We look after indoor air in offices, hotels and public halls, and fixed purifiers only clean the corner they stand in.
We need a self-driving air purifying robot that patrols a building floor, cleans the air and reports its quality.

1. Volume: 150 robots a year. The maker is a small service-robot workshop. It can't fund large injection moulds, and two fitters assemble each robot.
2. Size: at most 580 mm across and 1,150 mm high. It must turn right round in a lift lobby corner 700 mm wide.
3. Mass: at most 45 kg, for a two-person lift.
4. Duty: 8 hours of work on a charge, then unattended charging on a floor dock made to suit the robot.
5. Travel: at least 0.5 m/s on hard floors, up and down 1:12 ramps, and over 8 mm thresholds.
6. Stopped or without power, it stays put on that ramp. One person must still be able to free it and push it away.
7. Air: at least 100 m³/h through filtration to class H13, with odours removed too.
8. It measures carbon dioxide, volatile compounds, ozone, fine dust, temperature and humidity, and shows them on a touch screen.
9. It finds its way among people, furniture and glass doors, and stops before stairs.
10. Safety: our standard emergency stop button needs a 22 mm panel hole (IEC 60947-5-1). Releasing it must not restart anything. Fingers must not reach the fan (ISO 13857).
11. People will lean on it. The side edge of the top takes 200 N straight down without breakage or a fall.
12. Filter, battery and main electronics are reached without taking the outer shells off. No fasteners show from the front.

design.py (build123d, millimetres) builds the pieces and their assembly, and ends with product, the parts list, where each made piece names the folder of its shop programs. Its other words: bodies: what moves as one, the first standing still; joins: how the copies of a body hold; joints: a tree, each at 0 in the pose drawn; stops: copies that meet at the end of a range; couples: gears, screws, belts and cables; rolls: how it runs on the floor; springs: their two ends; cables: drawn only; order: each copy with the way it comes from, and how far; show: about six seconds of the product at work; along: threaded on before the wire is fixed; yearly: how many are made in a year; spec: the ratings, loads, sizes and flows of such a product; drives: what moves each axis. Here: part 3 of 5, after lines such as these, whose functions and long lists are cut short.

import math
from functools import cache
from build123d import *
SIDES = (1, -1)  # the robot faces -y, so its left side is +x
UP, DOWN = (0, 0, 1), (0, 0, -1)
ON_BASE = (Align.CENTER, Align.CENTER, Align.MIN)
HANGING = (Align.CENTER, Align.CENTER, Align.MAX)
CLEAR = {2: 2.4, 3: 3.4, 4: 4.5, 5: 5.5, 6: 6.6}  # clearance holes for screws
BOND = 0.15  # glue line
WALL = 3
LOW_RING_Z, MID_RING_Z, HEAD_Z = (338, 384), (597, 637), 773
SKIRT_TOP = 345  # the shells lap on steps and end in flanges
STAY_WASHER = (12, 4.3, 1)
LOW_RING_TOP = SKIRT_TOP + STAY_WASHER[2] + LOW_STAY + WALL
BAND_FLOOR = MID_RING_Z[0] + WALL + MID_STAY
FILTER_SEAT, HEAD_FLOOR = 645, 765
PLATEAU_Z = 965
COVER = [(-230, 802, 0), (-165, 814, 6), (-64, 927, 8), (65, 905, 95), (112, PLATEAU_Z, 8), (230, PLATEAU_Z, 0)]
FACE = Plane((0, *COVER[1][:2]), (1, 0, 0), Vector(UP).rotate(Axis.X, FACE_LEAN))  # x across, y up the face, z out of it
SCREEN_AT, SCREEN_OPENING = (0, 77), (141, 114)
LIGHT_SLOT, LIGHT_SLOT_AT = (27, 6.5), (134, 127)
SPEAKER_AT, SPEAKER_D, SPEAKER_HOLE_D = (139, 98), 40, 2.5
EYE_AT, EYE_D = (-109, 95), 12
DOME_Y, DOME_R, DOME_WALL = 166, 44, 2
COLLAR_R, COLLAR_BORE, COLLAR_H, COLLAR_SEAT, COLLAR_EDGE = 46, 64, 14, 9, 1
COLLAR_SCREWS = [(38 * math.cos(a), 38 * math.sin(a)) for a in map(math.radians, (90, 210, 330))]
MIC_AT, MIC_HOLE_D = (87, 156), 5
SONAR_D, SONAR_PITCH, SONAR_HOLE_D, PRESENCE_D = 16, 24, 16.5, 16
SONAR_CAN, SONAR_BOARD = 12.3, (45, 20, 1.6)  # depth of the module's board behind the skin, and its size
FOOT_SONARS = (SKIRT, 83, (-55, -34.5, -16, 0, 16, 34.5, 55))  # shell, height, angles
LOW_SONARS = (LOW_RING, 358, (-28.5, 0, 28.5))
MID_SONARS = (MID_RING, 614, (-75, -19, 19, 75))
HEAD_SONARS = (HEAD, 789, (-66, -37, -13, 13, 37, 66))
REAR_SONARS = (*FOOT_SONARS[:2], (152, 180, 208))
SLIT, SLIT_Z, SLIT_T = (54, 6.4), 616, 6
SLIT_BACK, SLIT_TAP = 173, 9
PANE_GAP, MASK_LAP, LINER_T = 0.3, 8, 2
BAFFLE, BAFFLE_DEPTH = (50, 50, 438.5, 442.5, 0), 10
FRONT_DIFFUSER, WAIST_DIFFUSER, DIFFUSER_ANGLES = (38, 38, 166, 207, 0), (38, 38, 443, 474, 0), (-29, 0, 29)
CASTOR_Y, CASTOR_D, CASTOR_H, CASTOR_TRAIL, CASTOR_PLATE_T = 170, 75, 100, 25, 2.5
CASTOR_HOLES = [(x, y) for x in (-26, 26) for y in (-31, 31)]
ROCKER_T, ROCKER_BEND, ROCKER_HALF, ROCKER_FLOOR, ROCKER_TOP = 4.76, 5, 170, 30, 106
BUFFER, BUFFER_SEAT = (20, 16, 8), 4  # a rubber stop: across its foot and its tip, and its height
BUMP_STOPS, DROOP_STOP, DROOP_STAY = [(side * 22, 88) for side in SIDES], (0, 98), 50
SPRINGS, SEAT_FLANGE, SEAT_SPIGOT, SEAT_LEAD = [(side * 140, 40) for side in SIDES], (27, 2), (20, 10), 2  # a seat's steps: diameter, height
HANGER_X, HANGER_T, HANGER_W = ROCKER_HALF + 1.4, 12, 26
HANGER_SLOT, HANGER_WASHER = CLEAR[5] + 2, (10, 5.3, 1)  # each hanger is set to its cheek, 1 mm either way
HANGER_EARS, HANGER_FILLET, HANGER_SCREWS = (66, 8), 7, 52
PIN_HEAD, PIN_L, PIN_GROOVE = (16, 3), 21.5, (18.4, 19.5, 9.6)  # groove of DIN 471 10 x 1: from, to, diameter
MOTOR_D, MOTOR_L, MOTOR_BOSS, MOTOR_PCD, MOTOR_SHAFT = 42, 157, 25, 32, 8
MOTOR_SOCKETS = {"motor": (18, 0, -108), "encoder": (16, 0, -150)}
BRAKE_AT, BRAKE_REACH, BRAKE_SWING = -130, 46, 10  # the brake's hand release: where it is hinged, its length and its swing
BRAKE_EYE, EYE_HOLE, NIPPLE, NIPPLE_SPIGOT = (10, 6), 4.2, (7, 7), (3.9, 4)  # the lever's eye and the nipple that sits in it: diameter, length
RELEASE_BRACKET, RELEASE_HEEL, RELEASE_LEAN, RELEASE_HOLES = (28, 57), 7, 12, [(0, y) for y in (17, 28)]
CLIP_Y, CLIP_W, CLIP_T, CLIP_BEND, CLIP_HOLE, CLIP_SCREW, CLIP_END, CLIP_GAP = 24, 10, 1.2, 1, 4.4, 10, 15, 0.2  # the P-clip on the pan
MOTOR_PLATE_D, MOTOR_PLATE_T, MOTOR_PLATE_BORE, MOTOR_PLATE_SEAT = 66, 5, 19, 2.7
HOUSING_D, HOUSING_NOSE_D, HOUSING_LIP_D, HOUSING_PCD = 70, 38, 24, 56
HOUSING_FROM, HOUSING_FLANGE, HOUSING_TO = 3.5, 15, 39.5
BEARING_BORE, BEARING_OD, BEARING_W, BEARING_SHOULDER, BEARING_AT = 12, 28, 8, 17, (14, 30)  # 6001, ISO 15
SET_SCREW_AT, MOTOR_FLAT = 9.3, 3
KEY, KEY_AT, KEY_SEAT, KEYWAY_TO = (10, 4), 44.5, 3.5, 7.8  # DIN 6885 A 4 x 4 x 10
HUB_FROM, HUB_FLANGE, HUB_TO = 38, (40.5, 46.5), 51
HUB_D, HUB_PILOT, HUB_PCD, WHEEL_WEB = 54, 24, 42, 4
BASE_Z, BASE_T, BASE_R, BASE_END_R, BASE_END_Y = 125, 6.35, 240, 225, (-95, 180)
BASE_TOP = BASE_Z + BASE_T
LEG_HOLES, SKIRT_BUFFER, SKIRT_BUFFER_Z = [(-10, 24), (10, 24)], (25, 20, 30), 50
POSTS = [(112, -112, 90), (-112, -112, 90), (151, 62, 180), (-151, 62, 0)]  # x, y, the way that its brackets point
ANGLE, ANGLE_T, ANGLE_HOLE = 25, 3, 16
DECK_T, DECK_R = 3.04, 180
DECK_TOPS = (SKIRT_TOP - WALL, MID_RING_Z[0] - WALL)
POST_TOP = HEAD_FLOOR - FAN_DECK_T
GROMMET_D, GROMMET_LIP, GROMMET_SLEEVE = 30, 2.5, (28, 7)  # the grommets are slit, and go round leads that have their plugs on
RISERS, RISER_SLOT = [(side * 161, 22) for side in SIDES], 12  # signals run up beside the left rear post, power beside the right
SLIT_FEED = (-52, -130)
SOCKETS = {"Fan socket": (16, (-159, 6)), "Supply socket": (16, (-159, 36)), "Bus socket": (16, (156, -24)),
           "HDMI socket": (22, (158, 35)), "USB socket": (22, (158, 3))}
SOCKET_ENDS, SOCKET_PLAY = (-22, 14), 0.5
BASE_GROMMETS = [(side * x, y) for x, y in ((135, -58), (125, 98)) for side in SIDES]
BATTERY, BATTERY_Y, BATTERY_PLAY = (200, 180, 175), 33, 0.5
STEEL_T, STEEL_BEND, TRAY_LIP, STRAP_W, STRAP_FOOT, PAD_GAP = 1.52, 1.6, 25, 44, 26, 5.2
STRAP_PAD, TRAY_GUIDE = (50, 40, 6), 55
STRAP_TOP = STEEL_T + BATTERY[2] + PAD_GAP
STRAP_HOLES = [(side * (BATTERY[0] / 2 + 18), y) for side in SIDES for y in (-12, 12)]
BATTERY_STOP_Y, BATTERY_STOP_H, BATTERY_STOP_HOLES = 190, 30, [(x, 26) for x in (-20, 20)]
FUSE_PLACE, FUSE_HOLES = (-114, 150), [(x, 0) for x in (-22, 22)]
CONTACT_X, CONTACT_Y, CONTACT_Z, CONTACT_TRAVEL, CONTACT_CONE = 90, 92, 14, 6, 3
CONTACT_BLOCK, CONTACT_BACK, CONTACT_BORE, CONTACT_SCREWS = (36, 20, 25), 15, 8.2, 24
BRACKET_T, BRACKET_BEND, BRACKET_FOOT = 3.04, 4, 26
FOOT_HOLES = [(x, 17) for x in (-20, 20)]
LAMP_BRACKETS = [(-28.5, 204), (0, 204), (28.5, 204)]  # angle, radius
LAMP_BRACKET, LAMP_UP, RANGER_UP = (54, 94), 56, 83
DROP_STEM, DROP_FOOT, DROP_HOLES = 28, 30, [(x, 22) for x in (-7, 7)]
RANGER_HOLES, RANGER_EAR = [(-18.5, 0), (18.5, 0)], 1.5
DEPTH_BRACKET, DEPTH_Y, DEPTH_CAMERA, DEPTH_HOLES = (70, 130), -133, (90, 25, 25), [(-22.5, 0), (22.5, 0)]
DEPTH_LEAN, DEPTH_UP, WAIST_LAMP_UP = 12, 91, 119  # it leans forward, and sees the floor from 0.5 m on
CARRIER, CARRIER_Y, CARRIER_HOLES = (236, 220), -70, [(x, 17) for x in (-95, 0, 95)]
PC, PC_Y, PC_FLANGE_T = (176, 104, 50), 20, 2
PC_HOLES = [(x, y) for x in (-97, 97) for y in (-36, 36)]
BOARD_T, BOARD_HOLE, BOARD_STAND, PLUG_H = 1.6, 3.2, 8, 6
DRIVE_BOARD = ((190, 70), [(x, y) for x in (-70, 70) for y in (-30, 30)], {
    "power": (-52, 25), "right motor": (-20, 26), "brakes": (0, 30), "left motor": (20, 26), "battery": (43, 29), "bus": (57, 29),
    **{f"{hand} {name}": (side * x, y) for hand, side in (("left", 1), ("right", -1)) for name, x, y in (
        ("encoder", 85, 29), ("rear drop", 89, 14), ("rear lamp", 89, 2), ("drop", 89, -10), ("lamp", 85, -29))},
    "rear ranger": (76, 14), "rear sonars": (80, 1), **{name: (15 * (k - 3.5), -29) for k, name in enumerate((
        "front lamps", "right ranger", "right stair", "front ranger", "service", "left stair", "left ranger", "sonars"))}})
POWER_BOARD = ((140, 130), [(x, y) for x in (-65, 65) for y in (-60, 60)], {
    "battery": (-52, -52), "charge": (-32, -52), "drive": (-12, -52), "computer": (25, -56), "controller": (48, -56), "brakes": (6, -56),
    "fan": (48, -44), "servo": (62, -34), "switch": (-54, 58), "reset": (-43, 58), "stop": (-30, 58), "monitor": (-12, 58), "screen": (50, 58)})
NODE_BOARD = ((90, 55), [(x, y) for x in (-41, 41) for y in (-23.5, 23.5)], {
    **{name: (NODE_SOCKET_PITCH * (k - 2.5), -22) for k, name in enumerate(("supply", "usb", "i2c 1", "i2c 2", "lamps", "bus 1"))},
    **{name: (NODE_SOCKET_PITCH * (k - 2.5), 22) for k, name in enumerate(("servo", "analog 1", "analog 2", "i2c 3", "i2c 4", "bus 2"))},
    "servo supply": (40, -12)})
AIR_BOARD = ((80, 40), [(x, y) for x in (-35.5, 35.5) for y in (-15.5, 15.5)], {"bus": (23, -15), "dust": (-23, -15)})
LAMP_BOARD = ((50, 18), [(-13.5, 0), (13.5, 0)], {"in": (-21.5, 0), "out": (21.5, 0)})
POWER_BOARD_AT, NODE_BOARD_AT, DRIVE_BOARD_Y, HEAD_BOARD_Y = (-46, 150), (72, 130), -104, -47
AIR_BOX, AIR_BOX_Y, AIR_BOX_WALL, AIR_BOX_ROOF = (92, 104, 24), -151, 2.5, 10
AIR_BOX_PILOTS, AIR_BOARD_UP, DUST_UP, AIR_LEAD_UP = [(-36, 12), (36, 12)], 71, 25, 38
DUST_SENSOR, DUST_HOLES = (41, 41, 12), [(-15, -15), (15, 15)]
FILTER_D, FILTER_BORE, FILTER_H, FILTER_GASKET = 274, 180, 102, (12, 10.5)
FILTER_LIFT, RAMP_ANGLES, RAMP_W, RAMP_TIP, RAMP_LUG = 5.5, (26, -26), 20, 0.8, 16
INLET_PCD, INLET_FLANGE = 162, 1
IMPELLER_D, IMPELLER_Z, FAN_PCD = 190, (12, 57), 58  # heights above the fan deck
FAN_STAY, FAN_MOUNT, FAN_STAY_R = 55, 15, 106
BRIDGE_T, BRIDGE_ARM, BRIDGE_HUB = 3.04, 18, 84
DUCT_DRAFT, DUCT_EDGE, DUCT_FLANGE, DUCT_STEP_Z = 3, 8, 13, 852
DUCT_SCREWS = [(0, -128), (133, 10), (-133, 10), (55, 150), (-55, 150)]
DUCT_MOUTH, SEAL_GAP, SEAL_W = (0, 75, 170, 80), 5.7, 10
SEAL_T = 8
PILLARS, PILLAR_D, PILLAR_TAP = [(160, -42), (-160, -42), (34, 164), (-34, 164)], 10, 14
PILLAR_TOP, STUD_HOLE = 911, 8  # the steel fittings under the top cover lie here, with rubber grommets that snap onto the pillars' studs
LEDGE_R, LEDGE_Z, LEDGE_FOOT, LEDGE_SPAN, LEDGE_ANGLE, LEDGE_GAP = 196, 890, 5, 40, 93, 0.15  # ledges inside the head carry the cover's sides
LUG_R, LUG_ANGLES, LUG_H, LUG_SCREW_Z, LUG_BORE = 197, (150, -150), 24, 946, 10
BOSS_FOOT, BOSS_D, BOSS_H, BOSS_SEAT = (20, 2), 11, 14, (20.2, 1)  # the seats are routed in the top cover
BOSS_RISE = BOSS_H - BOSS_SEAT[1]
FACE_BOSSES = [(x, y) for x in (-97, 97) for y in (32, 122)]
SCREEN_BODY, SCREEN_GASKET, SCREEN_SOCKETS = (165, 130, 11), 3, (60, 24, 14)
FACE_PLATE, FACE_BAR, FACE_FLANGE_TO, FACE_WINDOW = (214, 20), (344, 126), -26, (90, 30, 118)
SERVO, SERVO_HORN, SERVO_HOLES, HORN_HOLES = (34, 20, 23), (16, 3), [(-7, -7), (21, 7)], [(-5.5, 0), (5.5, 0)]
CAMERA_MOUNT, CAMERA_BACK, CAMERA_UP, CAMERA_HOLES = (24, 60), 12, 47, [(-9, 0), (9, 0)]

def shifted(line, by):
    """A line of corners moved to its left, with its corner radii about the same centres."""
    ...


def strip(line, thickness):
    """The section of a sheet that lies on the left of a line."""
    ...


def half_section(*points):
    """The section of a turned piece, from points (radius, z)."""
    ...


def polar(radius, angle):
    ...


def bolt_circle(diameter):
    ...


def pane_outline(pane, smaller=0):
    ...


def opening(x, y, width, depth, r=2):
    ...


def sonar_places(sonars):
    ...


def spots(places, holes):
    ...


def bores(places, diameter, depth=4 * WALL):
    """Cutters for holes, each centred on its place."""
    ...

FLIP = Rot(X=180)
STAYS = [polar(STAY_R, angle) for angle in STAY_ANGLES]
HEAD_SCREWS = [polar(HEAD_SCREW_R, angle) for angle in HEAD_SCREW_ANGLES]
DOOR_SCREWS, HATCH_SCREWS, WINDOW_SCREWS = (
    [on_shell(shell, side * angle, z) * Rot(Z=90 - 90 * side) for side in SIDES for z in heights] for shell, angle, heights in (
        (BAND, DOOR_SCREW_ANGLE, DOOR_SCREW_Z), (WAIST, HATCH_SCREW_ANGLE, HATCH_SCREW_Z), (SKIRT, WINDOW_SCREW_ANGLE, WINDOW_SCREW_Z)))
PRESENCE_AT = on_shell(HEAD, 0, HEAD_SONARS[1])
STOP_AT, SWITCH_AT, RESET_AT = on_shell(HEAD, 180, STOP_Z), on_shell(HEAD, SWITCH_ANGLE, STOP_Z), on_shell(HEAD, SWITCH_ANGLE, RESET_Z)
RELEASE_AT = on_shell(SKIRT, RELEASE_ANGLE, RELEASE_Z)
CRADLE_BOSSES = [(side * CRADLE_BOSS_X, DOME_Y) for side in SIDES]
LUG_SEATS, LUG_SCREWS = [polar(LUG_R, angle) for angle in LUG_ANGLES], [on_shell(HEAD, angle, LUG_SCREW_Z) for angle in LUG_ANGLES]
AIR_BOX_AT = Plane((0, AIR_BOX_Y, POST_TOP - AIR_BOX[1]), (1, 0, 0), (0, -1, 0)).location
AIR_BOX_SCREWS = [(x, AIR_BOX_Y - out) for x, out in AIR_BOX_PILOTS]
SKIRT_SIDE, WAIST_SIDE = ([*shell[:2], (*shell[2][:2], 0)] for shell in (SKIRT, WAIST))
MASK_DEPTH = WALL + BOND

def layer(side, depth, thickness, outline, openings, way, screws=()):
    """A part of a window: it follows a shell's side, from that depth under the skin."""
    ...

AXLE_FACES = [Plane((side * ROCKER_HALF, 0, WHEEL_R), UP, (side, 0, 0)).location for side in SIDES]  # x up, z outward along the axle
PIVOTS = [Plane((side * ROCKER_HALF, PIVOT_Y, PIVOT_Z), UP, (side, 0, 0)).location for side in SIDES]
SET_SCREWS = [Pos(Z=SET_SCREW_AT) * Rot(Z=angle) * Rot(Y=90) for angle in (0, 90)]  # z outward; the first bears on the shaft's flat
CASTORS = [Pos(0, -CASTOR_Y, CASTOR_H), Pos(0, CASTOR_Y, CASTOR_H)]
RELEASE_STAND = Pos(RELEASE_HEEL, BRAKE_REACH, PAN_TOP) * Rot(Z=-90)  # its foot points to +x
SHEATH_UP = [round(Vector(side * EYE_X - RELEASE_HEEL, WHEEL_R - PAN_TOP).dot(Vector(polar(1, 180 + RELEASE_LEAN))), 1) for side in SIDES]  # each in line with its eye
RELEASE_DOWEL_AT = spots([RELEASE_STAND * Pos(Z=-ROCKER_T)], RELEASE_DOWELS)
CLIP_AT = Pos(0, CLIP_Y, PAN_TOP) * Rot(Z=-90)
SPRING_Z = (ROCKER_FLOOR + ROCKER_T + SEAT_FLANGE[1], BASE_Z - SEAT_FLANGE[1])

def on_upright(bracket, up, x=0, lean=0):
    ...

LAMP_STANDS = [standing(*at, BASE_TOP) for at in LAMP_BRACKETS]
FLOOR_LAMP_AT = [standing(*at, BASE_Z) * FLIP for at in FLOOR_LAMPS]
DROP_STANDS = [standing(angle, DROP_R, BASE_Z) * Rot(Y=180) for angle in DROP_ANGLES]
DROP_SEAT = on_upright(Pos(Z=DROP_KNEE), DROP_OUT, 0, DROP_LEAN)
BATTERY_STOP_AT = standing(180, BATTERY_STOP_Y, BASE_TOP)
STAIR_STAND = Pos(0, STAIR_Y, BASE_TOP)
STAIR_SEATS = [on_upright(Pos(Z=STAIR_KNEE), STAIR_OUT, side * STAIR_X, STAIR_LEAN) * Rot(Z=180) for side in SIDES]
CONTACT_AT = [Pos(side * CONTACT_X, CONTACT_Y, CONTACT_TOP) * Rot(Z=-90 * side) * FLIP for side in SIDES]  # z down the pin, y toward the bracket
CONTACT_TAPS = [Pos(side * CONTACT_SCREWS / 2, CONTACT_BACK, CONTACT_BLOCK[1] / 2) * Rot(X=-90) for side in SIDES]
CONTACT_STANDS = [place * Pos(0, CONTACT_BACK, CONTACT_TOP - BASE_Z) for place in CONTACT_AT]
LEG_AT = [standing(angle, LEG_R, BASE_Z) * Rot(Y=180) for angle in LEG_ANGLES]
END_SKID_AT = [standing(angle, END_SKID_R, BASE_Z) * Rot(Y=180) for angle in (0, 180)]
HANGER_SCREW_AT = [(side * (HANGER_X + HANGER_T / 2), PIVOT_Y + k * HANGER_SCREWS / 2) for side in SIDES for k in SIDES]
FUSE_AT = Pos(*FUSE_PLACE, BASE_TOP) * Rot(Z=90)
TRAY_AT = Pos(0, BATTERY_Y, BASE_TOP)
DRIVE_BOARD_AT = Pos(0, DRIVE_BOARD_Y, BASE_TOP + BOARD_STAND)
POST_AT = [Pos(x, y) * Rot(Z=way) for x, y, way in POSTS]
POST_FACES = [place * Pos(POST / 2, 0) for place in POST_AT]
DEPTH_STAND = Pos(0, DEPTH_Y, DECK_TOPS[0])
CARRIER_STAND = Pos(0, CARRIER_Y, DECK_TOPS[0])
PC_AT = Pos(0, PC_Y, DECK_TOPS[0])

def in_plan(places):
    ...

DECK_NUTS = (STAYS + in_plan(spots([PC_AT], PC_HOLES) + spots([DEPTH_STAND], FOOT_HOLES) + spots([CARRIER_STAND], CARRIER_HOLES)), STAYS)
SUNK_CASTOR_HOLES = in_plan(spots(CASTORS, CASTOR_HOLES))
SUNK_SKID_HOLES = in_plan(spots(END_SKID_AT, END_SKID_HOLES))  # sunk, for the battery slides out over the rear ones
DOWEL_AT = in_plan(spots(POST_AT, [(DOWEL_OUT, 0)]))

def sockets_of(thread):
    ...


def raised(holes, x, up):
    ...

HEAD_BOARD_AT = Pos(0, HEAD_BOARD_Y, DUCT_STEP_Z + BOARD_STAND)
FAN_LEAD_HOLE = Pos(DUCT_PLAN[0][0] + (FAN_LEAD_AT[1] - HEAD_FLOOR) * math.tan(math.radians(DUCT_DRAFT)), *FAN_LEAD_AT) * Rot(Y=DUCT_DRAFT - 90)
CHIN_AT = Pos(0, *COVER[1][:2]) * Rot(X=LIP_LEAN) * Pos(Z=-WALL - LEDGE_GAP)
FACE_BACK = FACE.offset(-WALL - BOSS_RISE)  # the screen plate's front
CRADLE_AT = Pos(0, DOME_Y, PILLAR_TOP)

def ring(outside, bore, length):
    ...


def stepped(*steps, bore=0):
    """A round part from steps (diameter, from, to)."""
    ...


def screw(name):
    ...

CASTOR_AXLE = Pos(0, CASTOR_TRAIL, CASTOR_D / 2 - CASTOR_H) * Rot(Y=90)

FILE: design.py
def make_castor_wheel():
    half = [(4.05, 15.8), (9, 15.8), (9, 4), (25, 4), (26, 12.5), (CASTOR_D / 2, 12.5, 4)]
    with BuildPart() as wheel:
        revolve(half_section(*half, *[(r, -z, *corner) for r, z, *corner in half[::-1]]), Axis.Z)
    return wheel.part


def buffer(foot, tip, height):
    with BuildPart() as rubber:
        Cone(foot / 2, tip / 2, height, align=ON_BASE)
        with Locations((0, 0, height)):
            CounterBoreHole(CLEAR[4] / 2, 4.5, height - BUFFER_SEAT)
    return rubber.part


BATTERY_POLES = [(x, BATTERY[1] / 2 + 12, 150) for x in (-78, -55)]
BATTERY_DATA = (70, BATTERY[1] / 2 + 6, 150)


def make_battery():
    with BuildPart() as battery:
        Box(*BATTERY, align=ON_BASE)
        fillet(battery.edges(), 5)
        with BuildSketch(Plane((0, BATTERY[1] / 2, BATTERY[2] / 2))):  # the handle that it is drawn out by
            RectangleRounded(120, 64, 16)
            RectangleRounded(100, 48, 8, mode=Mode.SUBTRACT)
        extrude(amount=8, both=True)
        with Locations(*BATTERY_POLES):  # keyed power sockets
            Box(16, 18, 14, align=(Align.CENTER, Align.MAX, Align.CENTER))
        with Locations(BATTERY_DATA):
            Box(14, 8, 8, align=(Align.CENTER, Align.MAX, Align.CENTER))
    return battery.part


def slab(width, depth, height):
    with BuildPart() as part:
        Box(width, depth, height, align=ON_BASE)
    return part.part


def make_fuse_holder():
    with BuildPart() as holder:
        extrude(opening(0, 0, 54, 18, 4), 2.5)
        Box(32, 18, 18, align=ON_BASE)
        add(bores(FUSE_HOLES, CLEAR[3]), mode=Mode.SUBTRACT)
    return holder.part


def make_ring_terminal():
    with BuildPart() as terminal:
        with BuildSketch():
            Circle(5)
            Rectangle(12, 5, align=(Align.MIN, Align.CENTER))
            Circle(2.65, mode=Mode.SUBTRACT)
        extrude(amount=0.8)
        with Locations(Pos(10, 0, 2.5) * Rot(Y=90)):
            Cylinder(2.5, 9, align=ON_BASE)
    return terminal.part


PC_PORTS = {"usb 1": (1, -30, 18), "usb 2": (1, -10, 18), "usb 3": (1, 10, 18), "usb 4": (1, 10, 34), "hdmi": (1, 32, 26), "supply": (-1, 10, 26)}  # side, y, z


def make_computer():
    width, depth, height = PC
    with BuildPart() as computer:
        Box(width, depth, height - 10, align=ON_BASE)
        with Locations((0, 0, height - 10)):  # cooling fins
            with GridLocations(10, 1, 17, 1):
                Box(3, depth, 10, align=ON_BASE)
        extrude(opening(0, 0, width + 30, depth - 14, 4), PC_FLANGE_T)
        add(bores(PC_HOLES, CLEAR[4]), mode=Mode.SUBTRACT)
        with Locations(*[(side * width / 2, y, z) for side, y, z in PC_PORTS.values()]):
            Box(8, 14, 8)
        with Locations(*[(side * 65, depth / 2 + 4, 20) for side in SIDES]):  # aerials
            Cylinder(4.5, 110, align=ON_BASE)
    return computer.part


def make_depth_camera():
    width, height, depth = DEPTH_CAMERA
    with BuildPart() as camera:
        extrude(opening(0, 0, width, height, 10), depth)
        add(bores(DEPTH_HOLES, 3, 12) + bores([(x, 0, depth) for x in (-32, -10, 14, 32)], 10, 2), mode=Mode.SUBTRACT)
    return camera.part


def make_ranger():
    with BuildPart() as ranger:
        with BuildSketch():
            SlotOverall(44.5, 7.5)
        extrude(amount=RANGER_EAR)
        Box(29.5, 13, 13.5, align=ON_BASE)
        with Locations((0, 9)):  # socket
            Box(10, 6, 6, align=ON_BASE)
        add(bores(RANGER_HOLES, 3.2) + bores([(x, 0, 13.5) for x in (-9.5, 9.5)], 7, 2), mode=Mode.SUBTRACT)
    return ranger.part


SONAR_SOCKET = (21, 0, -SONAR_CAN - SONAR_BOARD[2] - 2.5)


def make_sonar():
    """z = 0 is the shell's outer face."""
    with BuildPart() as sonar:
        with Locations((0, 0, -SONAR_CAN)):
            Box(*SONAR_BOARD, align=HANGING)
            Hole(CLEAR[2] / 2)
        with Locations(*[(side * SONAR_PITCH / 2, 0, -0.4) for side in SIDES]):
            Cylinder(SONAR_D / 2, SONAR_CAN - 0.4, align=HANGING)
            with Locations((0, 0, 9)):
                Sphere(11, mode=Mode.SUBTRACT)
        with Locations(*[(side * (SONAR_SOCKET[0] - 3), 0, SONAR_SOCKET[2]) for side in SIDES]):
            Box(6, 10, 5)
    return sonar.part


def make_dust_sensor():
    with BuildPart() as sensor:
        Box(*DUST_SENSOR, align=ON_BASE)
        add(bores(DUST_HOLES, 2, 12) + bores([(6, -4, DUST_SENSOR[2])], 18, 3), mode=Mode.SUBTRACT)
    return sensor.part


def make_filter():
    """Prefilter and pleated H13 glass fibre round a carbon core, between end caps; the lower cap is closed."""
    pleats, cap = 60, 6
    with BuildPart() as cartridge:
        with BuildSketch():
            Polygon(*[polar(FILTER_D / 2 - (2, 14)[k % 2], 180 * k / pleats) for k in range(2 * pleats)], align=None)
        extrude(amount=FILTER_H)
        add([stepped((FILTER_D, z, z + cap)) for z in (0, FILTER_H - cap)])
        revolve(half_section((FILTER_D / 2 - 3, 0), (FILTER_D / 2, 0), (FILTER_D / 2, 2)), Axis.Z, mode=Mode.SUBTRACT)  # lead-in
        with BuildSketch(Plane.XY.offset(FILTER_H - cap)):  # pull tab
            with Locations((0, FILTER_D / 2 + 10)):
                RectangleRounded(44, 40, 10)
            with Locations((0, FILTER_D / 2 + 14)):
                SlotOverall(32, 18, mode=Mode.SUBTRACT)
        extrude(amount=3)
        with Locations((0, 0, cap)):
            Cylinder(FILTER_BORE / 2, FILTER_H, align=ON_BASE, mode=Mode.SUBTRACT)
    return cartridge.part


def make_filter_gasket():
    (width, height), bore = FILTER_GASKET, FILTER_BORE / 2
    with BuildPart() as gasket:
        revolve(half_section((bore, 0), (bore + width, 0), (bore + width, height, 4), (bore, height, 4)), Axis.Z)
    return gasket.part


def make_inlet_ring():
    bell = [(INLET_PCD / 2 + 6, INLET_FLANGE, 0), (63, INLET_FLANGE, 9), (63, IMPELLER_Z[0] + 2, 0)]
    with BuildPart() as inlet:
        revolve(Plane.XZ * strip(bell, INLET_FLANGE), Axis.Z)
        add(bores(bolt_circle(INLET_PCD), CLEAR[3]), mode=Mode.SUBTRACT)
    return inlet.part


FAN_TOP = FAN_STAY + FAN_MOUNT


def make_fan_stator():
    with BuildPart() as stator:
        add(stepped((70, IMPELLER_Z[1] + 1, FAN_TOP), (20, 36, IMPELLER_Z[1] + 1), (26, 33, 36)))
        add(bores([(*at, FAN_TOP) for at in bolt_circle(FAN_PCD)], 4, 18), mode=Mode.SUBTRACT)
    return stator.part


def make_impeller():
    (low, high), r = IMPELLER_Z, IMPELLER_D / 2
    with BuildPart() as impeller:
        revolve(half_section((65, low), (67, low), (67, low + 3), (r, low + 3), (r, low + 5), (65, low + 5)), Axis.Z)  # shroud
        revolve(half_section((0, 28), (36, 28, 6), (36, high - 2), (r, high - 2), (r, high), (10.05, high), (10.05, 36.1), (13.2, 36.1), (13.2, 32.9), (0, 32.9)), Axis.Z)
        with BuildSketch(Plane.XY.offset(low + 5)) as blade:  # seven backward-curved blades: it turns clockwise as seen into the inlet, and their tips trail
            with BuildLine():
                ThreePointArc(polar(58, 0), polar(76, -24), polar(r - 2, -44))
            trace(line_width=2)
        blades = [blade.sketch.rotate(Axis.Z, 360 * k / 7) for k in range(1, 7)]
        extrude(amount=high - low - 7)
        extrude(Sketch(blades), high - low - 7, dir=UP)
    return impeller.part


def make_duct_seal():
    """Stuck under the top cover round the grille; the duct's rim presses 2.3 mm into it, and about 1 mm at the crest of the ramp."""
    (x, y, width, depth), (shelf, hollow, crest, plateau) = DUCT_MOUTH, shifted(COVER, -WALL)[2:]
    with BuildPart() as seal:
        extrude(Plane.YZ * strip([(*shelf[:2], 0), hollow, (*crest[:2], SEAL_T + 1), plateau], -SEAL_T), width, both=True)
        frame = opening(x, y, width + 2 * SEAL_W, depth + 2 * SEAL_W, 6 + SEAL_W) - opening(*DUCT_MOUTH, 6)
        extrude(frame, 1000, dir=UP, mode=Mode.INTERSECT)
    return seal.part


def make_light_baffle():
    """Stuck behind the waist's mask; it lies on the depth camera, and keeps the lamp's light from the lenses."""
    return layer(WAIST_SIDE, MASK_DEPTH + LINER_T, BAFFLE_DEPTH, pane_outline(BAFFLE), [], -1)


def make_screen():
    """z = 0 is its back; the cover glass stands in the opening."""
    with BuildPart() as screen:
        Box(*SCREEN_BODY, align=ON_BASE)
        extrude(opening(0, 0, SCREEN_OPENING[0] - 0.6, SCREEN_OPENING[1] - 0.6), WALL + BOSS_RISE - 0.5)
        with Locations((0, FACE_WINDOW[2] - SCREEN_AT[1])):  # its sockets face to the sides, where the plugs have room
            Box(*SCREEN_SOCKETS, align=HANGING)
    return screen.part


def make_screen_gasket():
    with BuildPart() as gasket:
        with BuildSketch():
            Rectangle(*SCREEN_BODY[:2])
            RectangleRounded(*SCREEN_OPENING, 2, mode=Mode.SUBTRACT)
        extrude(amount=SCREEN_GASKET)
    return gasket.part


def make_light_sensor():
    with BuildPart() as sensor:
        Box(LIGHT_SLOT[0] + 7, LIGHT_SLOT[1] + 5, 4, align=HANGING)
        extrude(opening(0, 0, LIGHT_SLOT[0] - 0.4, LIGHT_SLOT[1] - 0.4), WALL - 0.5)
    return sensor.part


def make_speaker():
    with BuildPart() as speaker:
        add(stepped((SPEAKER_D, -2.5, 0), (18, -5.5, -2.5)))
        Cone(4, SPEAKER_D / 2 - 1.2, 1.6, align=HANGING, mode=Mode.SUBTRACT)
    return speaker.part


def make_servo():
    with BuildPart() as servo:
        with Locations((SERVO[0] / 2 - 10, 0)):
            Box(*SERVO, align=ON_BASE)
        add(bores(SERVO_HOLES, 2, 12) + bores([(0, 0, SERVO[2])], 6.1, 10), mode=Mode.SUBTRACT)
    return servo.part


def make_servo_horn():
    with BuildPart() as horn:
        add(stepped((6, SERVO[2] - 5, SERVO[2] + 0.3), (SERVO_HORN[0], SERVO[2] + 0.3, SERVO[2] + SERVO_HORN[1])))
        add(bores([(*at, SERVO[2]) for at in HORN_HOLES], 2), mode=Mode.SUBTRACT)
    return horn.part


def make_dome_camera():
    with BuildPart() as camera:
        Box(24, 24, 10, align=ON_BASE)
        Cylinder(7, 26, align=ON_BASE)
        add(bores(CAMERA_HOLES, 2, 12) + bores([(0, 0, 26)], 10, 2), mode=Mode.SUBTRACT)
    return camera.part


def make_stop_head():
    with BuildPart() as head:
        revolve(half_section((0, 10.2), (9, 10.2), (9, 20), (20, 20, 1.5), (20, 39, 9.5), (0, 39)), Axis.Z)
    return head.part


def make_stop_body():
    with BuildPart() as body:
        add(stepped((29.5, 0, 11), (22, -13, 0)))
        add(bores([(0, 0, 11)], 18.3, 12), mode=Mode.SUBTRACT)
    return body.part


def make_stop_contacts():
    with BuildPart() as contacts:
        extrude(Pos(Z=-13) * opening(0, 0, 29.5, 29.5), -6)
        with Locations(*[(side * 5, 0, -19) for side in SIDES]):
            Box(9.7, 38, 28, align=HANGING)
    return contacts.part


def make_push_switch():
    return stepped((22, 0, 2), (19, -16, 0), (16, -30, -16))


def make_fan_mount():
    with BuildPart() as mount:
        add(stepped((4, -10, 0), (15, 0, FAN_MOUNT)))
        add(bores([(0, 0, FAN_MOUNT)], 4, 12), mode=Mode.SUBTRACT)
    return mount.part


def make_bearing_outer_ring():
    """With its seals and balls."""
    with BuildPart() as outer:
        add(ring(BEARING_OD, 23, BEARING_W))
        add(Pos(Z=0.3) * ring(23, BEARING_SHOULDER + 0.2, BEARING_W - 0.6))
    return outer.part


# ================================================================ where the copies stand
def moved(places, x=0, y=0, z=0, turn=Pos()):
    return [place * Pos(x, y, z) * turn for place in places]


def level(points, z, turn=Pos()):
    return [Pos(*point[:2], z) * turn for point in points]


def on_face(x, y, depth=WALL):
    return FACE.location * Pos(x, y, -depth)


HERE = [Pos()]
SONARS = (FOOT_SONARS, LOW_SONARS, MID_SONARS, HEAD_SONARS, REAR_SONARS)
SONAR_AT = [place for sonars in SONARS for place in sonar_places(sonars)]
GROMMETS = {  # thickness of the panel, places; the upper deck's sleeves hang down, where the hatch lays them open
    "Base grommet": (BASE_T, level(BASE_GROMMETS, BASE_Z)),
    "Grommet": (DECK_T, level(RISERS, DECK_TOPS[0] - DECK_T) + level([*RISERS, SLIT_FEED], DECK_TOPS[1], FLIP) + level(RISERS, BAND_FLOOR)),
}
DOOR_BLOCK_AT = DOOR_SCREWS + HATCH_SCREWS
BRACKET_AT = [face * Pos(Z=top - DECK_T) for top in DECK_TOPS for face in POST_FACES]
TERMINAL_AT = moved(CONTACT_AT, z=-1, turn=Rot(Z=-90) * FLIP)
BATTERY_AT = TRAY_AT * Pos(Z=STEEL_T)
ROCKER_BUFFER_AT = level(BUMP_STOPS, BASE_Z, FLIP) + level([DROOP_STOP], BASE_Z - DROOP_STAY, FLIP)
SKIRT_BUFFER_AT = [on_upright(leg, BASE_Z - SKIRT_BUFFER_Z) for leg in LEG_AT]
SEAT_AT = level(SPRINGS, ROCKER_FLOOR + ROCKER_T) + level(SPRINGS, BASE_Z, FLIP)
HANGER_WASHER_AT = level(HANGER_SCREW_AT, BASE_Z - HANGER_EARS[1], FLIP)
MOTOR_AT = [face * Rot(Z=90 * side) for face, side in zip(AXLE_FACES, SIDES)]  # sockets to the front, brake lever to the rear
NIPPLE_AT = [motor * Pos(-BRAKE_REACH, 0, BRAKE_AT + BRAKE_EYE[1] / 2) * Rot(Z=115 * side) for motor, side in zip(MOTOR_AT, SIDES)]  # screws down and to the rear
SHEATH_STOP_AT = [on_upright(RELEASE_STAND, up, lean=RELEASE_LEAN) * face for up, face in zip(SHEATH_UP, (Pos(), Pos(Z=-BRACKET_T) * FLIP))]
CLIP_WASHER_AT = CLIP_AT * Pos(CLIP_SCREW, 0, 2 * CLIP_T + CLIP_GAP)
SLIT_LAMP_AT = Pos(0, BOARD_T - SLIT_BACK, SLIT_Z) * Rot(X=90)
LAMP_AT = [*(on_upright(stand, LAMP_UP) for stand in LAMP_STANDS), *FLOOR_LAMP_AT, on_upright(DEPTH_STAND, WAIST_LAMP_UP, lean=DEPTH_LEAN), SLIT_LAMP_AT]
RANGER_AT = [*(on_upright(stand, RANGER_UP) for stand in (*LAMP_STANDS, BATTERY_STOP_AT)), *(stand * DROP_SEAT for stand in DROP_STANDS),
             *(STAIR_STAND * seat for seat in STAIR_SEATS)]
DEPTH_AT = on_upright(DEPTH_STAND, DEPTH_UP, lean=DEPTH_LEAN)
POWER_AT, NODE_AT = (on_upright(CARRIER_STAND, up, x) * Pos(Z=-BRACKET_T - BOARD_STAND) * Rot(Y=180) for x, up in (POWER_BOARD_AT, NODE_BOARD_AT))
BOARD_HOLES = spots([DRIVE_BOARD_AT], DRIVE_BOARD[1]) + spots([POWER_AT], POWER_BOARD[1]) + spots([NODE_AT, HEAD_BOARD_AT], NODE_BOARD[1])
AIR_AT, DUST_AT = AIR_BOX_AT * Pos(0, AIR_BOARD_UP, BOARD_STAND), AIR_BOX_AT * Pos(0, DUST_UP, AIR_BOX_WALL)
FAN_AT, FAN_STAYS = Pos(Z=HEAD_FLOOR), bolt_circle(2 * FAN_STAY_R)
SCREEN_PLACE = FACE_BACK.location * Pos(*SCREEN_AT)
BOSS_AT = moved([on_face(*at) for at in FACE_BOSSES] + level(CRADLE_BOSSES, PLATEAU_Z - WALL), z=BOSS_SEAT[1], turn=FLIP)
SERVO_AT = CRADLE_AT * Pos(Z=STEEL_T)
HORN_TOP = SERVO_AT * Pos(Z=SERVO[2] + SERVO_HORN[1])
MOUNT_AT = HORN_TOP * Rot(Z=180) * Pos(0, -CAMERA_BACK)
CAMERA_SEAT = on_upright(MOUNT_AT, CAMERA_UP)

PLACES = {
    # running gear
    "Rocker": HERE,
    "Pivot pin": moved(PIVOTS, z=-ROCKER_T), "Pivot hanger": moved(PIVOTS, z=HANGER_X - ROCKER_HALF), "Pivot bush": moved(PIVOTS, z=HANGER_X - ROCKER_HALF),
    "Pivot circlip": moved(PIVOTS, z=PIN_GROOVE[0] + 0.05 - ROCKER_T), "Hanger washer": HANGER_WASHER_AT, "Hanger screw": moved(HANGER_WASHER_AT, z=HANGER_WASHER[2]),
    **dict.fromkeys(("Gearmotor shaft", "Motor plate", "Bearing housing", "Axle", "Wheel hub", "Wheel rim", "Tyre"), AXLE_FACES),
    "Gearmotor": MOTOR_AT, "Brake lever": MOTOR_AT,
    "Release control": [RELEASE_AT], "Release knob": [RELEASE_AT], "Release nut": [RELEASE_AT * Pos(Z=-WALL - 0.2) * FLIP],
    "Release bracket": [RELEASE_STAND], "Release dowel": RELEASE_DOWEL_AT,
    "Sheath stop": SHEATH_STOP_AT, "Sheath stop nut": moved(SHEATH_STOP_AT, z=-BRACKET_T, turn=FLIP), "Wire nipple": NIPPLE_AT,
    "Sheath clip": [CLIP_AT], "Clip washer": [CLIP_WASHER_AT], "Clip screw": moved([CLIP_WASHER_AT], z=STAY_WASHER[2]),
    "Motor screw": moved(spots(AXLE_FACES, bolt_circle(MOTOR_PCD)), z=MOTOR_PLATE_T),
    "Housing screw": moved(spots(AXLE_FACES, bolt_circle(HOUSING_PCD)), z=HOUSING_FLANGE),
    **dict.fromkeys(("Bearing inner ring", "Bearing outer ring"), spots(AXLE_FACES, [(0, 0, z) for z in BEARING_AT])),
    "Bearing spacer": moved(AXLE_FACES, z=BEARING_AT[0] + BEARING_W), "Bearing circlip": moved(AXLE_FACES, z=BEARING_AT[0] - 1.25),
    "Set screw": [face * hole * Pos(Z=seat + 5) for face in AXLE_FACES for hole, seat in zip(SET_SCREWS, (MOTOR_FLAT, MOTOR_SHAFT / 2))],
    "Key": moved(AXLE_FACES, KEY_SEAT, 0, KEY_AT, Rot(Y=90)),
    "Axle washer": moved(AXLE_FACES, z=HUB_TO), "Axle screw": moved(AXLE_FACES, z=HUB_TO + 1.2),
    "Wheel screw": moved(spots(AXLE_FACES, bolt_circle(HUB_PCD)), z=HUB_FLANGE[1] + WHEEL_WEB),
    "Castor plate": CASTORS, "Castor fork": CASTORS, "Castor wheel": [castor * CASTOR_AXLE for castor in CASTORS],
    "Castor spacer": spots(CASTORS, CASTOR_HOLES), "Spacer screw": level(SUNK_CASTOR_HOLES, BASE_TOP),
    "Castor screw": moved(spots(CASTORS, CASTOR_HOLES), z=-CASTOR_PLATE_T, turn=FLIP),
    "Rocker spring": level(SPRINGS, SPRING_Z[0]), "Spring seat": SEAT_AT, "Seat screw": moved(SEAT_AT, z=SEAT_SPIGOT[1]),
    "Droop stay": level([DROOP_STOP], BASE_Z, FLIP), "Rocker buffer": ROCKER_BUFFER_AT, "Buffer screw": moved(ROCKER_BUFFER_AT + SKIRT_BUFFER_AT, z=BUFFER_SEAT),
    # frame
    "Base plate": [Pos(Z=BASE_Z)], "Post": moved(POST_AT, z=BASE_TOP), "Post screw": level(POSTS, BASE_Z, FLIP) + level(POSTS, HEAD_FLOOR),
    "Post dowel": level(DOWEL_AT, BASE_Z), "Corner leg": LEG_AT, "Leg screw": level(in_plan(spots(LEG_AT, LEG_HOLES)), BASE_TOP), "Skirt buffer": SKIRT_BUFFER_AT,
    "End skid": END_SKID_AT, "Skid screw": level(SUNK_SKID_HOLES, BASE_TOP),
    "Deck bracket": BRACKET_AT, "Slot nut": moved(BRACKET_AT, z=-ANGLE_HOLE, turn=Rot(Y=90)),
    "Bracket nut": moved(BRACKET_AT, ANGLE_HOLE, 0, -ANGLE_T, FLIP),
    "Bracket screw": moved(BRACKET_AT, ANGLE_T, 0, -ANGLE_HOLE, Rot(Y=90)), "Deck screw": moved(BRACKET_AT, ANGLE_HOLE, 0, DECK_T),
    "Lower deck": [Pos(Z=DECK_TOPS[0] - DECK_T)], "Upper deck": [Pos(Z=DECK_TOPS[1] - DECK_T)], "Fan deck": [Pos(Z=POST_TOP)],
    "Deck nut": [place for top, nuts in zip(DECK_TOPS, DECK_NUTS) for place in level(nuts, top - DECK_T, FLIP)],
    **{name: places for name, (_, places) in GROMMETS.items()},
    "Cable tie": [place * Pos(Z=panel + 2 + GROMMET_SLEEVE[1] / 2) for panel, places in GROMMETS.values() for place in places],
    **{name: level([at], HEAD_FLOOR) for name, (_, at) in SOCKETS.items()},
    "Small socket nut": level(sockets_of(16), POST_TOP, FLIP), "Large socket nut": level(sockets_of(22), POST_TOP, FLIP),
    # supply
    "Battery tray": [TRAY_AT], "Battery": [BATTERY_AT], "Battery strap": [TRAY_AT], "Strap screw": moved(spots([TRAY_AT], STRAP_HOLES), z=2 * STEEL_T),
    "Strap pad": spots([TRAY_AT], [(side * 65, 0, STRAP_TOP - STRAP_PAD[2]) for side in SIDES]), "Battery stop": [BATTERY_STOP_AT],
    "Fuse holder": [FUSE_AT], "Fuse screw": moved(spots([FUSE_AT], FUSE_HOLES), z=2.5),
    "Contact bracket": CONTACT_STANDS, "Contact screw": [place * tap * Pos(Z=BRACKET_T) for place in CONTACT_AT for tap in CONTACT_TAPS],
    "Contact block": CONTACT_AT, "Charging contact": CONTACT_AT, "Contact spring": moved(CONTACT_AT, z=CONTACT_BLOCK[1]),
    "Contact washer": moved(CONTACT_AT, z=-1), "Ring terminal": TERMINAL_AT, "Contact nut": moved(TERMINAL_AT, z=0.8),
    # boards, lamps and sensors
    "Drive board": [DRIVE_BOARD_AT], "Power board": [POWER_AT], "Controller board": [NODE_AT, HEAD_BOARD_AT],
    "Board standoff": moved(BOARD_HOLES, z=-BOARD_STAND), "Board screw": moved(BOARD_HOLES, z=BOARD_T),
    "Standoff nut": moved(BOARD_HOLES[-4:], z=-BOARD_STAND - WALL, turn=FLIP),
    "Lamp bracket": LAMP_STANDS, "Depth camera bracket": [DEPTH_STAND], "Board carrier": [CARRIER_STAND], "Stair sensor bracket": [STAIR_STAND],
    "Drop sensor bracket": DROP_STANDS,

    "Foot screw": moved(spots(LAMP_STANDS, FOOT_HOLES) + spots([BATTERY_STOP_AT], BATTERY_STOP_HOLES) + spots([DEPTH_STAND], FOOT_HOLES)
                        + spots([CARRIER_STAND], CARRIER_HOLES) + spots([STAIR_STAND, *CONTACT_STANDS], FOOT_HOLES) + spots(DROP_STANDS, DROP_HOLES)
                        + spots([RELEASE_STAND], RELEASE_HOLES), z=BRACKET_T),
    "Lamp board": LAMP_AT, "Lamp screw": moved(spots(LAMP_AT[:-1], LAMP_BOARD[1]), z=BOARD_T), "Slit screw": moved(spots([SLIT_LAMP_AT], LAMP_BOARD[1]), turn=FLIP),
    "Infrared ranger": RANGER_AT, "Ranger screw": moved(spots(RANGER_AT, RANGER_HOLES), z=RANGER_EAR),
    "Depth camera": [DEPTH_AT], "Depth camera screw": moved(spots([DEPTH_AT], DEPTH_HOLES), z=-BRACKET_T, turn=FLIP),
    "Computer": [PC_AT], "Computer screw": moved(spots([PC_AT], PC_HOLES), z=PC_FLANGE_T),
    "Sonar holder": moved(SONAR_AT, z=-SONAR_CAN), "Sonar": SONAR_AT, "Sonar screw": moved(SONAR_AT, z=-SONAR_CAN - SONAR_BOARD[2], turn=FLIP),
    "Air sensor box": [AIR_BOX_AT], "Air box screw": level(AIR_BOX_SCREWS, HEAD_FLOOR),
    "Air board": [AIR_AT], "Air board screw": moved(spots([AIR_AT], AIR_BOARD[1]), z=BOARD_T),
    "Dust sensor": [DUST_AT], "Dust sensor screw": moved(spots([DUST_AT], DUST_HOLES), z=-AIR_BOX_WALL, turn=FLIP),
    # skin
    **dict.fromkeys(("Skirt", "Front window", "Front mask", "Front bezel", "Rear window", "Lower ring", "Waist", "Waist window", "Waist mask", "Waist bezel",
                     "Waist diffuser", "Light baffle", "Service hatch", "Middle ring", "Intake band", "Filter door", "Head shell", "Top cover"), HERE),
    "Front diffuser": [Rot(Z=angle) for angle in DIFFUSER_ANGLES], "Light slit": [Pos(Z=SLIT_Z - SLIT_T / 2)],
    "Window screw": moved(WINDOW_SCREWS, z=LINER_T + 0.02),
    "Stay washer": level(STAYS, SKIRT_TOP), "Ring stay": level(STAYS, SKIRT_TOP + STAY_WASHER[2]), "Band stay": level(STAYS, MID_RING_Z[0] + WALL),
    "Shell screw": level(STAYS, LOW_RING_TOP) + level(STAYS, BAND_FLOOR + WALL), "Head screw": level(HEAD_SCREWS, HEAD_FLOOR + WALL),
    "Door block": DOOR_BLOCK_AT, "Door insert": moved(DOOR_BLOCK_AT, z=-WALL), "Door screw": moved(DOOR_BLOCK_AT, z=0.05),
    # air path
    "Filter": [Pos(Z=FILTER_SEAT + FILTER_LIFT)], "Filter gasket": [Pos(Z=FILTER_SEAT + FILTER_LIFT + FILTER_H)],
    "Filter ramp": [Rot(Z=180 + angle) for angle in RAMP_ANGLES], "Filter wedge": HERE,
    "Inlet ring": [FAN_AT], "Inlet screw": level(bolt_circle(INLET_PCD), HEAD_FLOOR + INLET_FLANGE), "Fan motor": [FAN_AT], "Impeller": [FAN_AT],
    "Fan stay": level(FAN_STAYS, HEAD_FLOOR), "Fan mount": level(FAN_STAYS, HEAD_FLOOR + FAN_STAY), "Fan bridge": [FAN_AT * Pos(Z=FAN_TOP)],
    "Bridge screw": level(bolt_circle(FAN_PCD) + FAN_STAYS, HEAD_FLOOR + FAN_TOP + BRIDGE_T), "Pillar screw": level(FAN_STAYS + PILLARS, POST_TOP, FLIP),
    "Outlet duct": HERE, "Duct seal": HERE, "Duct screw": level(DUCT_SCREWS, HEAD_FLOOR + WALL), "Duct grommet": [FAN_LEAD_HOLE * Pos(Z=-WALL)],
    # head fittings
    "Cover pillar": level(PILLARS, HEAD_FLOOR), "Cover grommet": level(PILLARS, PILLAR_TOP),
    "Shelf ledge": [Rot(Z=side * LEDGE_ANGLE) for side in SIDES], "Chin ledge": [CHIN_AT],
    "Cover lug": [Rot(Z=angle) for angle in LUG_ANGLES], "Lug insert": moved(LUG_SCREWS, z=-WALL - BOND), "Cover screw": moved(LUG_SCREWS, z=0.05),
    "Bonded boss": BOSS_AT + moved(WINDOW_SCREWS, z=-WALL - 0.25, turn=FLIP), "Boss screw": moved(BOSS_AT, z=BOSS_H + STEEL_T),
    "Screen": [SCREEN_PLACE], "Screen gasket": [SCREEN_PLACE * Pos(Z=SCREEN_BODY[2])], "Screen plate": HERE,
    "Speaker": [on_face(side * SPEAKER_AT[0], SPEAKER_AT[1]) for side in SIDES],
    "Light sensor": [on_face(side * LIGHT_SLOT_AT[0], LIGHT_SLOT_AT[1]) for side in SIDES],
    "Face camera": [on_face(*EYE_AT)], "Microphone": [Pos(*MIC_AT, PLATEAU_Z - WALL)], "Presence sensor": [PRESENCE_AT],
    "Dome collar": [Pos(0, DOME_Y, PLATEAU_Z)], "Dome": [Pos(0, DOME_Y, PLATEAU_Z + COLLAR_SEAT + BOND)],
    "Collar screw": level(raised(COLLAR_SCREWS, 0, DOME_Y), PLATEAU_Z - WALL, FLIP),
    "Camera cradle": [CRADLE_AT], "Pan servo": [SERVO_AT], "Servo horn": [SERVO_AT], "Servo screw": moved(spots([CRADLE_AT], SERVO_HOLES), turn=FLIP),
    "Camera mount": [MOUNT_AT], "Horn screw": moved(spots([HORN_TOP], HORN_HOLES), z=STEEL_T),
    "Dome camera": [CAMERA_SEAT * Pos(Z=-STEEL_T) * Rot(Y=180)], "Camera screw": spots([CAMERA_SEAT], CAMERA_HOLES),
    "Stop switch": [STOP_AT], "Stop button": [STOP_AT], "Stop contacts": [STOP_AT], "Stop nut": [STOP_AT * Pos(Z=-WALL - 0.52) * FLIP],
    "Main switch": [SWITCH_AT], "Reset switch": [RESET_AT], "Switch nut": moved([SWITCH_AT, RESET_AT], z=-WALL - 0.4, turn=FLIP),
}

# The screws of the running gear and of the fan go in with medium-strength thread locker. Stays and screws that bear on plastic are
# tightened to 0.4 N m only, and locked by a nylon patch.
SCREWS = {
    "ISO7380 M3x5": ["Inlet screw", "Lamp screw", "Ranger screw"],
    "ISO7380 M3x6": ["Fuse screw", "Board screw", "Duct screw"],
    "ISO7380 M3x8": ["Slit screw", "Depth camera screw"],
    "ISO7380 M3x10": ["Collar screw"],
    "ISO7380 M4x8": ["Foot screw", "Computer screw", "Head screw", "Bridge screw", "Clip screw"],
    "ISO7380 M4x10": ["Buffer screw", "Shell screw", "Door screw", "Boss screw", "Cover screw"],
    "ISO7380 M4x16": ["Window screw", "Seat screw"],
    "ISO7380 M4x20": ["Contact screw"],
    "ISO7380 M5x10": ["Wheel screw", "Axle screw", "Strap screw", "Deck screw"],
    "ISO7380 M5x12": ["Bracket screw", "Leg screw"],
    "ISO7380 M5x16": ["Hanger screw", "Post screw"],
    "ISO7380 M6x12": ["Castor screw"],
    "ISO4762 M2x4": ["Horn screw"],
    "ISO4762 M2x6": ["Dust sensor screw", "Servo screw", "Camera screw"],
    "ISO4762 M5x20": ["Housing screw"],
    "ISO10642 M4x12": ["Motor screw", "Pillar screw"],
    "ISO10642 M6x16": ["Spacer screw", "Skid screw"],
    "ISO4026 M5x5": ["Set screw"],
    "TAPPING 2.2x6.5": ["Sonar screw"],
    "TAPPING 2.9x9.5": ["Air board screw"],
    "TAPPING 2.9x13": ["Air box screw"],
}
SCREW_SIZE = {name: size for size, names in SCREWS.items() for name in names}


def copies(name, shape=None):
    shape = shape or screw(SCREW_SIZE[name])
    return [place * shape for place in PLACES[name]]


def named(name, *numbers):
    """The names of a piece's copies, all or by number."""
    return [f"{name}-{n}" for n in numbers or range(1, len(PLACES[name]) + 1)]


def all_of(*names):
    return [copy for name in names for copy in named(name)]


# ================================================================ harness
# Supply rails
#   25.6 V, 45 Ah: battery, 20 A fuse on the base plate, power board; the main switch closes the 30 A main relay. 5 A come in at the charging contacts.
#   25.6 V drive, 15 A fuse: through the 30 A stop relay and a soft-start transistor to the drive board, the fan and the servo's 5 V, 1 A converter.
#   25.6 V run, 1 A: from the latch relay to the stop relay's coil and the two brakes (0.25 A each).
#   12 V, 3 A, twice: converters on the power board; one feeds the computer, the other the screen, the bus (12 V, CAN) and the lamps.
#   5 V, 1 A: a converter on each bus board, for its controller and its sensors. The drive board's sonars hang on a 0.5 A resettable fuse.
# Load at work: fan 50 W, computer 20, drives 17, brakes 13, screen and cameras 12, converters, relays and sensors 13. With a tenth kept for docking, 8.3 h.
# Stop button: one contact drops the latch, the other blocks the transistor. Wheels, fan and servo lose their supply and the brakes close.
#   Releasing it starts nothing until the reset switch is pressed. The drive board reads the run rail, and the main controller reads
#   the battery, the dock, the latch and the stop relay's contact through the power board's monitor.
# Release knob: a Bowden cable to each brake draws its lever inward, and the robot can be pushed without power. The drive board reads the run rail
#   through the brakes' coils and the levers' switches, so it doesn't drive off while they are open.
# Wheel motors (2.8 A rated, limited to 6.3 A each on the board) and their brakes: drive board, a lead of 4 x 0.75 mm2 each; encoders: a lead each.
# Fan (2.2 A, own commutation): power board, 4 x 0.5 mm2 with speed input and tachometer. Pan servo: head controller.
# Foot and rear sonars, rangers, drop and stair sensors, base lamps, battery gauge: drive board.
# Ring sonars, air board, waist and slit lamps: main controller. Head sonars, presence and light sensors, microphone: head controller.
# The air board carries three I2C sensors: carbon dioxide with temperature and humidity, volatile compounds, ozone. The dust sensor plugs into it.
# Depth camera: computer, USB. Touch panel, face and dome cameras: the screen's USB hub. Speakers: the screen's amplifier.
# Every lead to the head is parted at a socket in the fan deck; screen, switches and servo share the twelve-way one.
#   Its ways carry 1 A for the screen with its cameras and speakers, 0.6 A in the stop loop and 0.4 A for the servo; the battery's current ends at the power board's XT60.
# On the drive and controller boards each kind of lead has a plug of its own series or pin count, and each bus socket a TVS array.
# Each lead to the top cover lies in a loop beside the duct, long enough to lift the cover by 200 mm and unplug it.
def lead(d, colour, *corners, start=(), end=(), bend=4):
    """A cable through corners, each rounded by bend diameters; start and end name the moving bodies that hold its first and its last corners."""
    corners, through = [Vector(corner) for corner in corners], []
    bodies = [*start, *["frame"] * (len(corners) - len(start) - len(end)), *end]
    lengths = [(b - a).length for a, b in zip(corners, corners[1:])]
    ways = [(b - a).normalized() for a, b in zip(corners, corners[1:])]
    wanted = [0, *(bend * d * math.tan(math.radians(a.get_angle(b)) / 2) for a, b in zip(ways, ways[1:])), 0]
    room = [min(1, (length - 0.2) / (a + b + 1e-9)) for length, a, b in zip(lengths, wanted, wanted[1:])]
    for k, (corner, body) in enumerate(zip(corners, bodies)):
        cut = wanted[k] * min(room[max(k - 1, 0):k + 1])
        for way, side in [(ways[k - 1], -1)] * (k > 0) + [(ways[min(k, len(ways) - 1)], 1)] * (k < len(ways)):
            through.append([body, [round(v, 1) for v in corner + way * side * cut], [round(v, 3) for v in way]])
    return {"d": d, "finish": f"{colour} rubber", "through": through}


def twin(*corners, d=1.4):
    """A red and a black core side by side."""
    return [lead(d, colour, *[Vector(corner) + Vector(1, 1, 1) * (0.35 * d * side) for corner in corners]) for colour, side in zip(("red", "black"), SIDES)]


def out_of(place, at, way, length):
    """The end of a cable on a piece, and its first corner."""
    return [(place * Pos(*(Vector(at) + Vector(way) * run))).position for run in (0, length)]


def socket(place, layout, name, length, aside=0):
    x, y = layout[2][name]
    return out_of(place, (x + aside, y, BOARD_T + PLUG_H), UP, length)


def into(end):
    return end[::-1]


def lane(side, number, *heights):
    """Corners on one of the seven ways through a riser's grommets."""
    x, y = Vector(RISERS[side < 0]).X, RISERS[0][1]
    dx, dy = polar(8 * (number > 0), 60 * number)
    return [(x + dx, y + dy, z) for z in heights]


def riser_from(end, side, number, *heights):
    return [*end, *lane(side, number, end[-1].Z, *heights)]


def plug(name, end, length, core=0):
    """A lead's end on a socket in the fan deck, 0 below it or 1 above; core: its place in a shared plug."""
    (x, y), (dx, dy) = SOCKETS[name][1], polar(4.2 * (core > 0), 72 * core)
    return out_of(Pos(x + dx, y + dy, HEAD_FLOOR), (0, 0, SOCKET_ENDS[end]), (DOWN, UP)[end], length)


def up_to(name, end, side, number, core=0):
    """Corners from the waist up a riser to a socket."""
    return [*riser_from(end, side, number, BAND_FLOOR + 40), *into(plug(name, 0, 25, core))]


def up_from(name, z, core=0):
    return plug(name, 1, z - HEAD_FLOOR - SOCKET_ENDS[1], core)


def drive(name, z):
    return socket(DRIVE_BOARD_AT, DRIVE_BOARD, name, z - BASE_TOP - BOARD_STAND - BOARD_T - PLUG_H)


def power(name, length=22, aside=0):
    return socket(POWER_AT, POWER_BOARD, name, length, aside)


def node(name, length=22):
    return socket(NODE_AT, NODE_BOARD, name, length)


def head(name, z):
    return socket(HEAD_BOARD_AT, NODE_BOARD, name, z - DUCT_STEP_Z - BOARD_STAND - BOARD_T - PLUG_H)


def lamp(number, side, length=9):
    return out_of(LAMP_AT[number], (side * LAMP_BOARD[0][0] / 2, 0, BOARD_T + 1.5), (side, 0, 0), length)


def sonar(number, side, length=10):
    return out_of(SONAR_AT[number], (side * SONAR_SOCKET[0], 0, SONAR_SOCKET[2]), (side, 0, 0), length)


def ranger(number, length=12):
    return out_of(RANGER_AT[number], (0, 12, 3), (0, 1, 0), length)


def port(name, length=22):
    side, y, z = PC_PORTS[name]
    return out_of(PC_AT, (side * (PC[0] / 2 + 4), y, z), (side, 0, 0), length)


def screen(side, y, length):
    return out_of(FACE_BACK.location, (side * SCREEN_SOCKETS[0] / 2, FACE_WINDOW[2] + y, -8), (side, 0, 0), length)


def back_of(name, number, depth, length):
    return out_of(PLACES[name][number], (0, 0, -depth), DOWN, length)


def base_cables():
    cables = []
    for k, (side, hand) in enumerate(zip(SIDES, ("left", "right"))):
        (front_x, front_y), (rear_x, rear_y) = BASE_GROMMETS[k], BASE_GROMMETS[2 + k]
        motor, encoder = (out_of(MOTOR_AT[k], MOTOR_SOCKETS[name], (1, 0, 0), length) for name, length in (("motor", 36), ("encoder", 24)))
        front = [[(front_x + side * dx, front_y + dy, z) for z in heights] for dx, dy, *heights in ((3, 5, 75, 180), (-6, 2, 88, 164), (5, -5, 100, 172), (-3, -7, 106, 168))]
        rear = [[(rear_x + side * dx, rear_y + dy, z) for z in heights] for dx, dy, *heights in ((2, 7, 106, 166), (-6, 3, 102, 190), (-2, -6, 98, 200), (7, -2, 90, 174))]
        cables += [
            lead(6, "black", *motor, *front[0], *into(drive(f"{hand} motor", 180)), start=["rocker"] * 2),
            lead(3, "grey", *encoder, (56 * side, -48, 88), *front[1], *into(drive(f"{hand} encoder", 164)), start=["rocker"] * 2),
            lead(2.5, "grey", *ranger(4 + k, 8), (124 * side, -80, 58), *front[2], (104 * side, -90, 172), (90 * side, -100, 172), *into(drive(f"{hand} drop", 172))),
            *twin(*lamp(3 + k, side), (108 * side, -112, 108), (115 * side, -76, 106), *front[3], (132 * side, -133, 168), *into(drive(f"{hand} lamp", 168))),
            *twin(*lamp(5 + k, side, 6), (172 * side, 124, 108), *rear[0], (118 * side, 70, 186), (118 * side, -60, 186), *into(drive(f"{hand} rear lamp", 186))),
            lead(2.5, "grey", *ranger(6 + k, 8), (96 * side, 122, 64), *rear[1], (112 * side, 75, 190), (112 * side, -60, 190), *into(drive(f"{hand} rear drop", 190))),
            lead(2.5, "grey", *ranger(8 + k, 40), *into(drive(f"{hand} stair", 180))),
            lead(3, ("red", "black")[k], *out_of(TERMINAL_AT[k], (19, 0, 2.5), (1, 0, 0), 20), (129 * side, CONTACT_Y - 8, 78), *rear[2],
                 *[(124, -66, 200), (-124, -66, 200)] * (k == 0), *[(-124, 48, 200)] * k, *lane(-1, 3 + k, 200),
                 *into(riser_from(power("charge", 36, 2.1 * side), -1, 3 + k)), start=[f"{hand} contact"]),
        ]
        if hand == "left":
            cables.append(lead(3, "grey", *sonar(20, -1), (116, 150, 96), *rear[3], (108, 72, 174), (108, -62, 174), (92, -84, 178), *into(drive("rear sonars", 178))))
    for k, name in enumerate(("right", "front", "left")):
        over_the_bar = [(0, -204, 252), (0, -160, 252)]
        cables.append(lead(2.5, "grey", *ranger(k), *(over_the_bar if k == 1 else [(*polar(178, LAMP_BRACKETS[k][0]), 238)]), *into(drive(f"{name} ranger", 195))))
    plus, minus = (out_of(BATTERY_AT, pole, (0, 1, 0), length) for pole, length in zip(BATTERY_POLES, (18, 32)))
    fuse = [out_of(FUSE_AT, (side * 16, 0, 11), (side, 0, 0), 18) for side in SIDES]
    return cables + [
        lead(2.5, "grey", *ranger(3), (0, 164, 240), (112, 138, 240), (112, -64, 240), *into(drive("rear ranger", 205))),
        *twin(*lamp(0, -1), (-116, -140, 187), *into(drive("front lamps", 187))),
        *[core for k in (0, 1) for core in twin(*lamp(k, 1), *into(lamp(k + 1, -1)))],
        lead(3, "grey", *sonar(6, 1), (*polar(234, 62.5), 145), (150, -138, 160), (95, -142, 176), *into(drive("sonars", 176))),
        lead(3, "grey", *out_of(BATTERY_AT, BATTERY_DATA, (0, 1, 0), 26), (118, 130, 275), (118, -66, 248), *into(drive("battery", 248))),
        lead(4, "red", *plus, (fuse[0][1].X, fuse[0][1].Y, 200), *into(fuse[0])),
        lead(4, "red", *fuse[1], (-110, 112, 166), (-110, 66, 166), *lane(-1, 1, 166), *into(riser_from(power("battery", 46, -2.1), -1, 1))),
        lead(4, "black", *minus, (-108, 146, 262), (-112, 48, 262), *lane(-1, 2, 262), *into(riser_from(power("battery", 52, 2.1), -1, 2))),
        lead(5.5, "red", *drive("power", 214), (-122, -70, 214), *lane(-1, 0, 214), *into(riser_from(power("drive", 26), -1, 0))),
        *twin(*drive("brakes", 224), (-122, -66, 224), *lane(-1, 5, 224), *into(riser_from(power("brakes", 18), -1, 5))),
        lead(4, "blue", *drive("bus", 212), (125, -62, 212), *lane(1, 3, 212), *into(riser_from(node("bus 1", 46), 1, 3))),
    ]
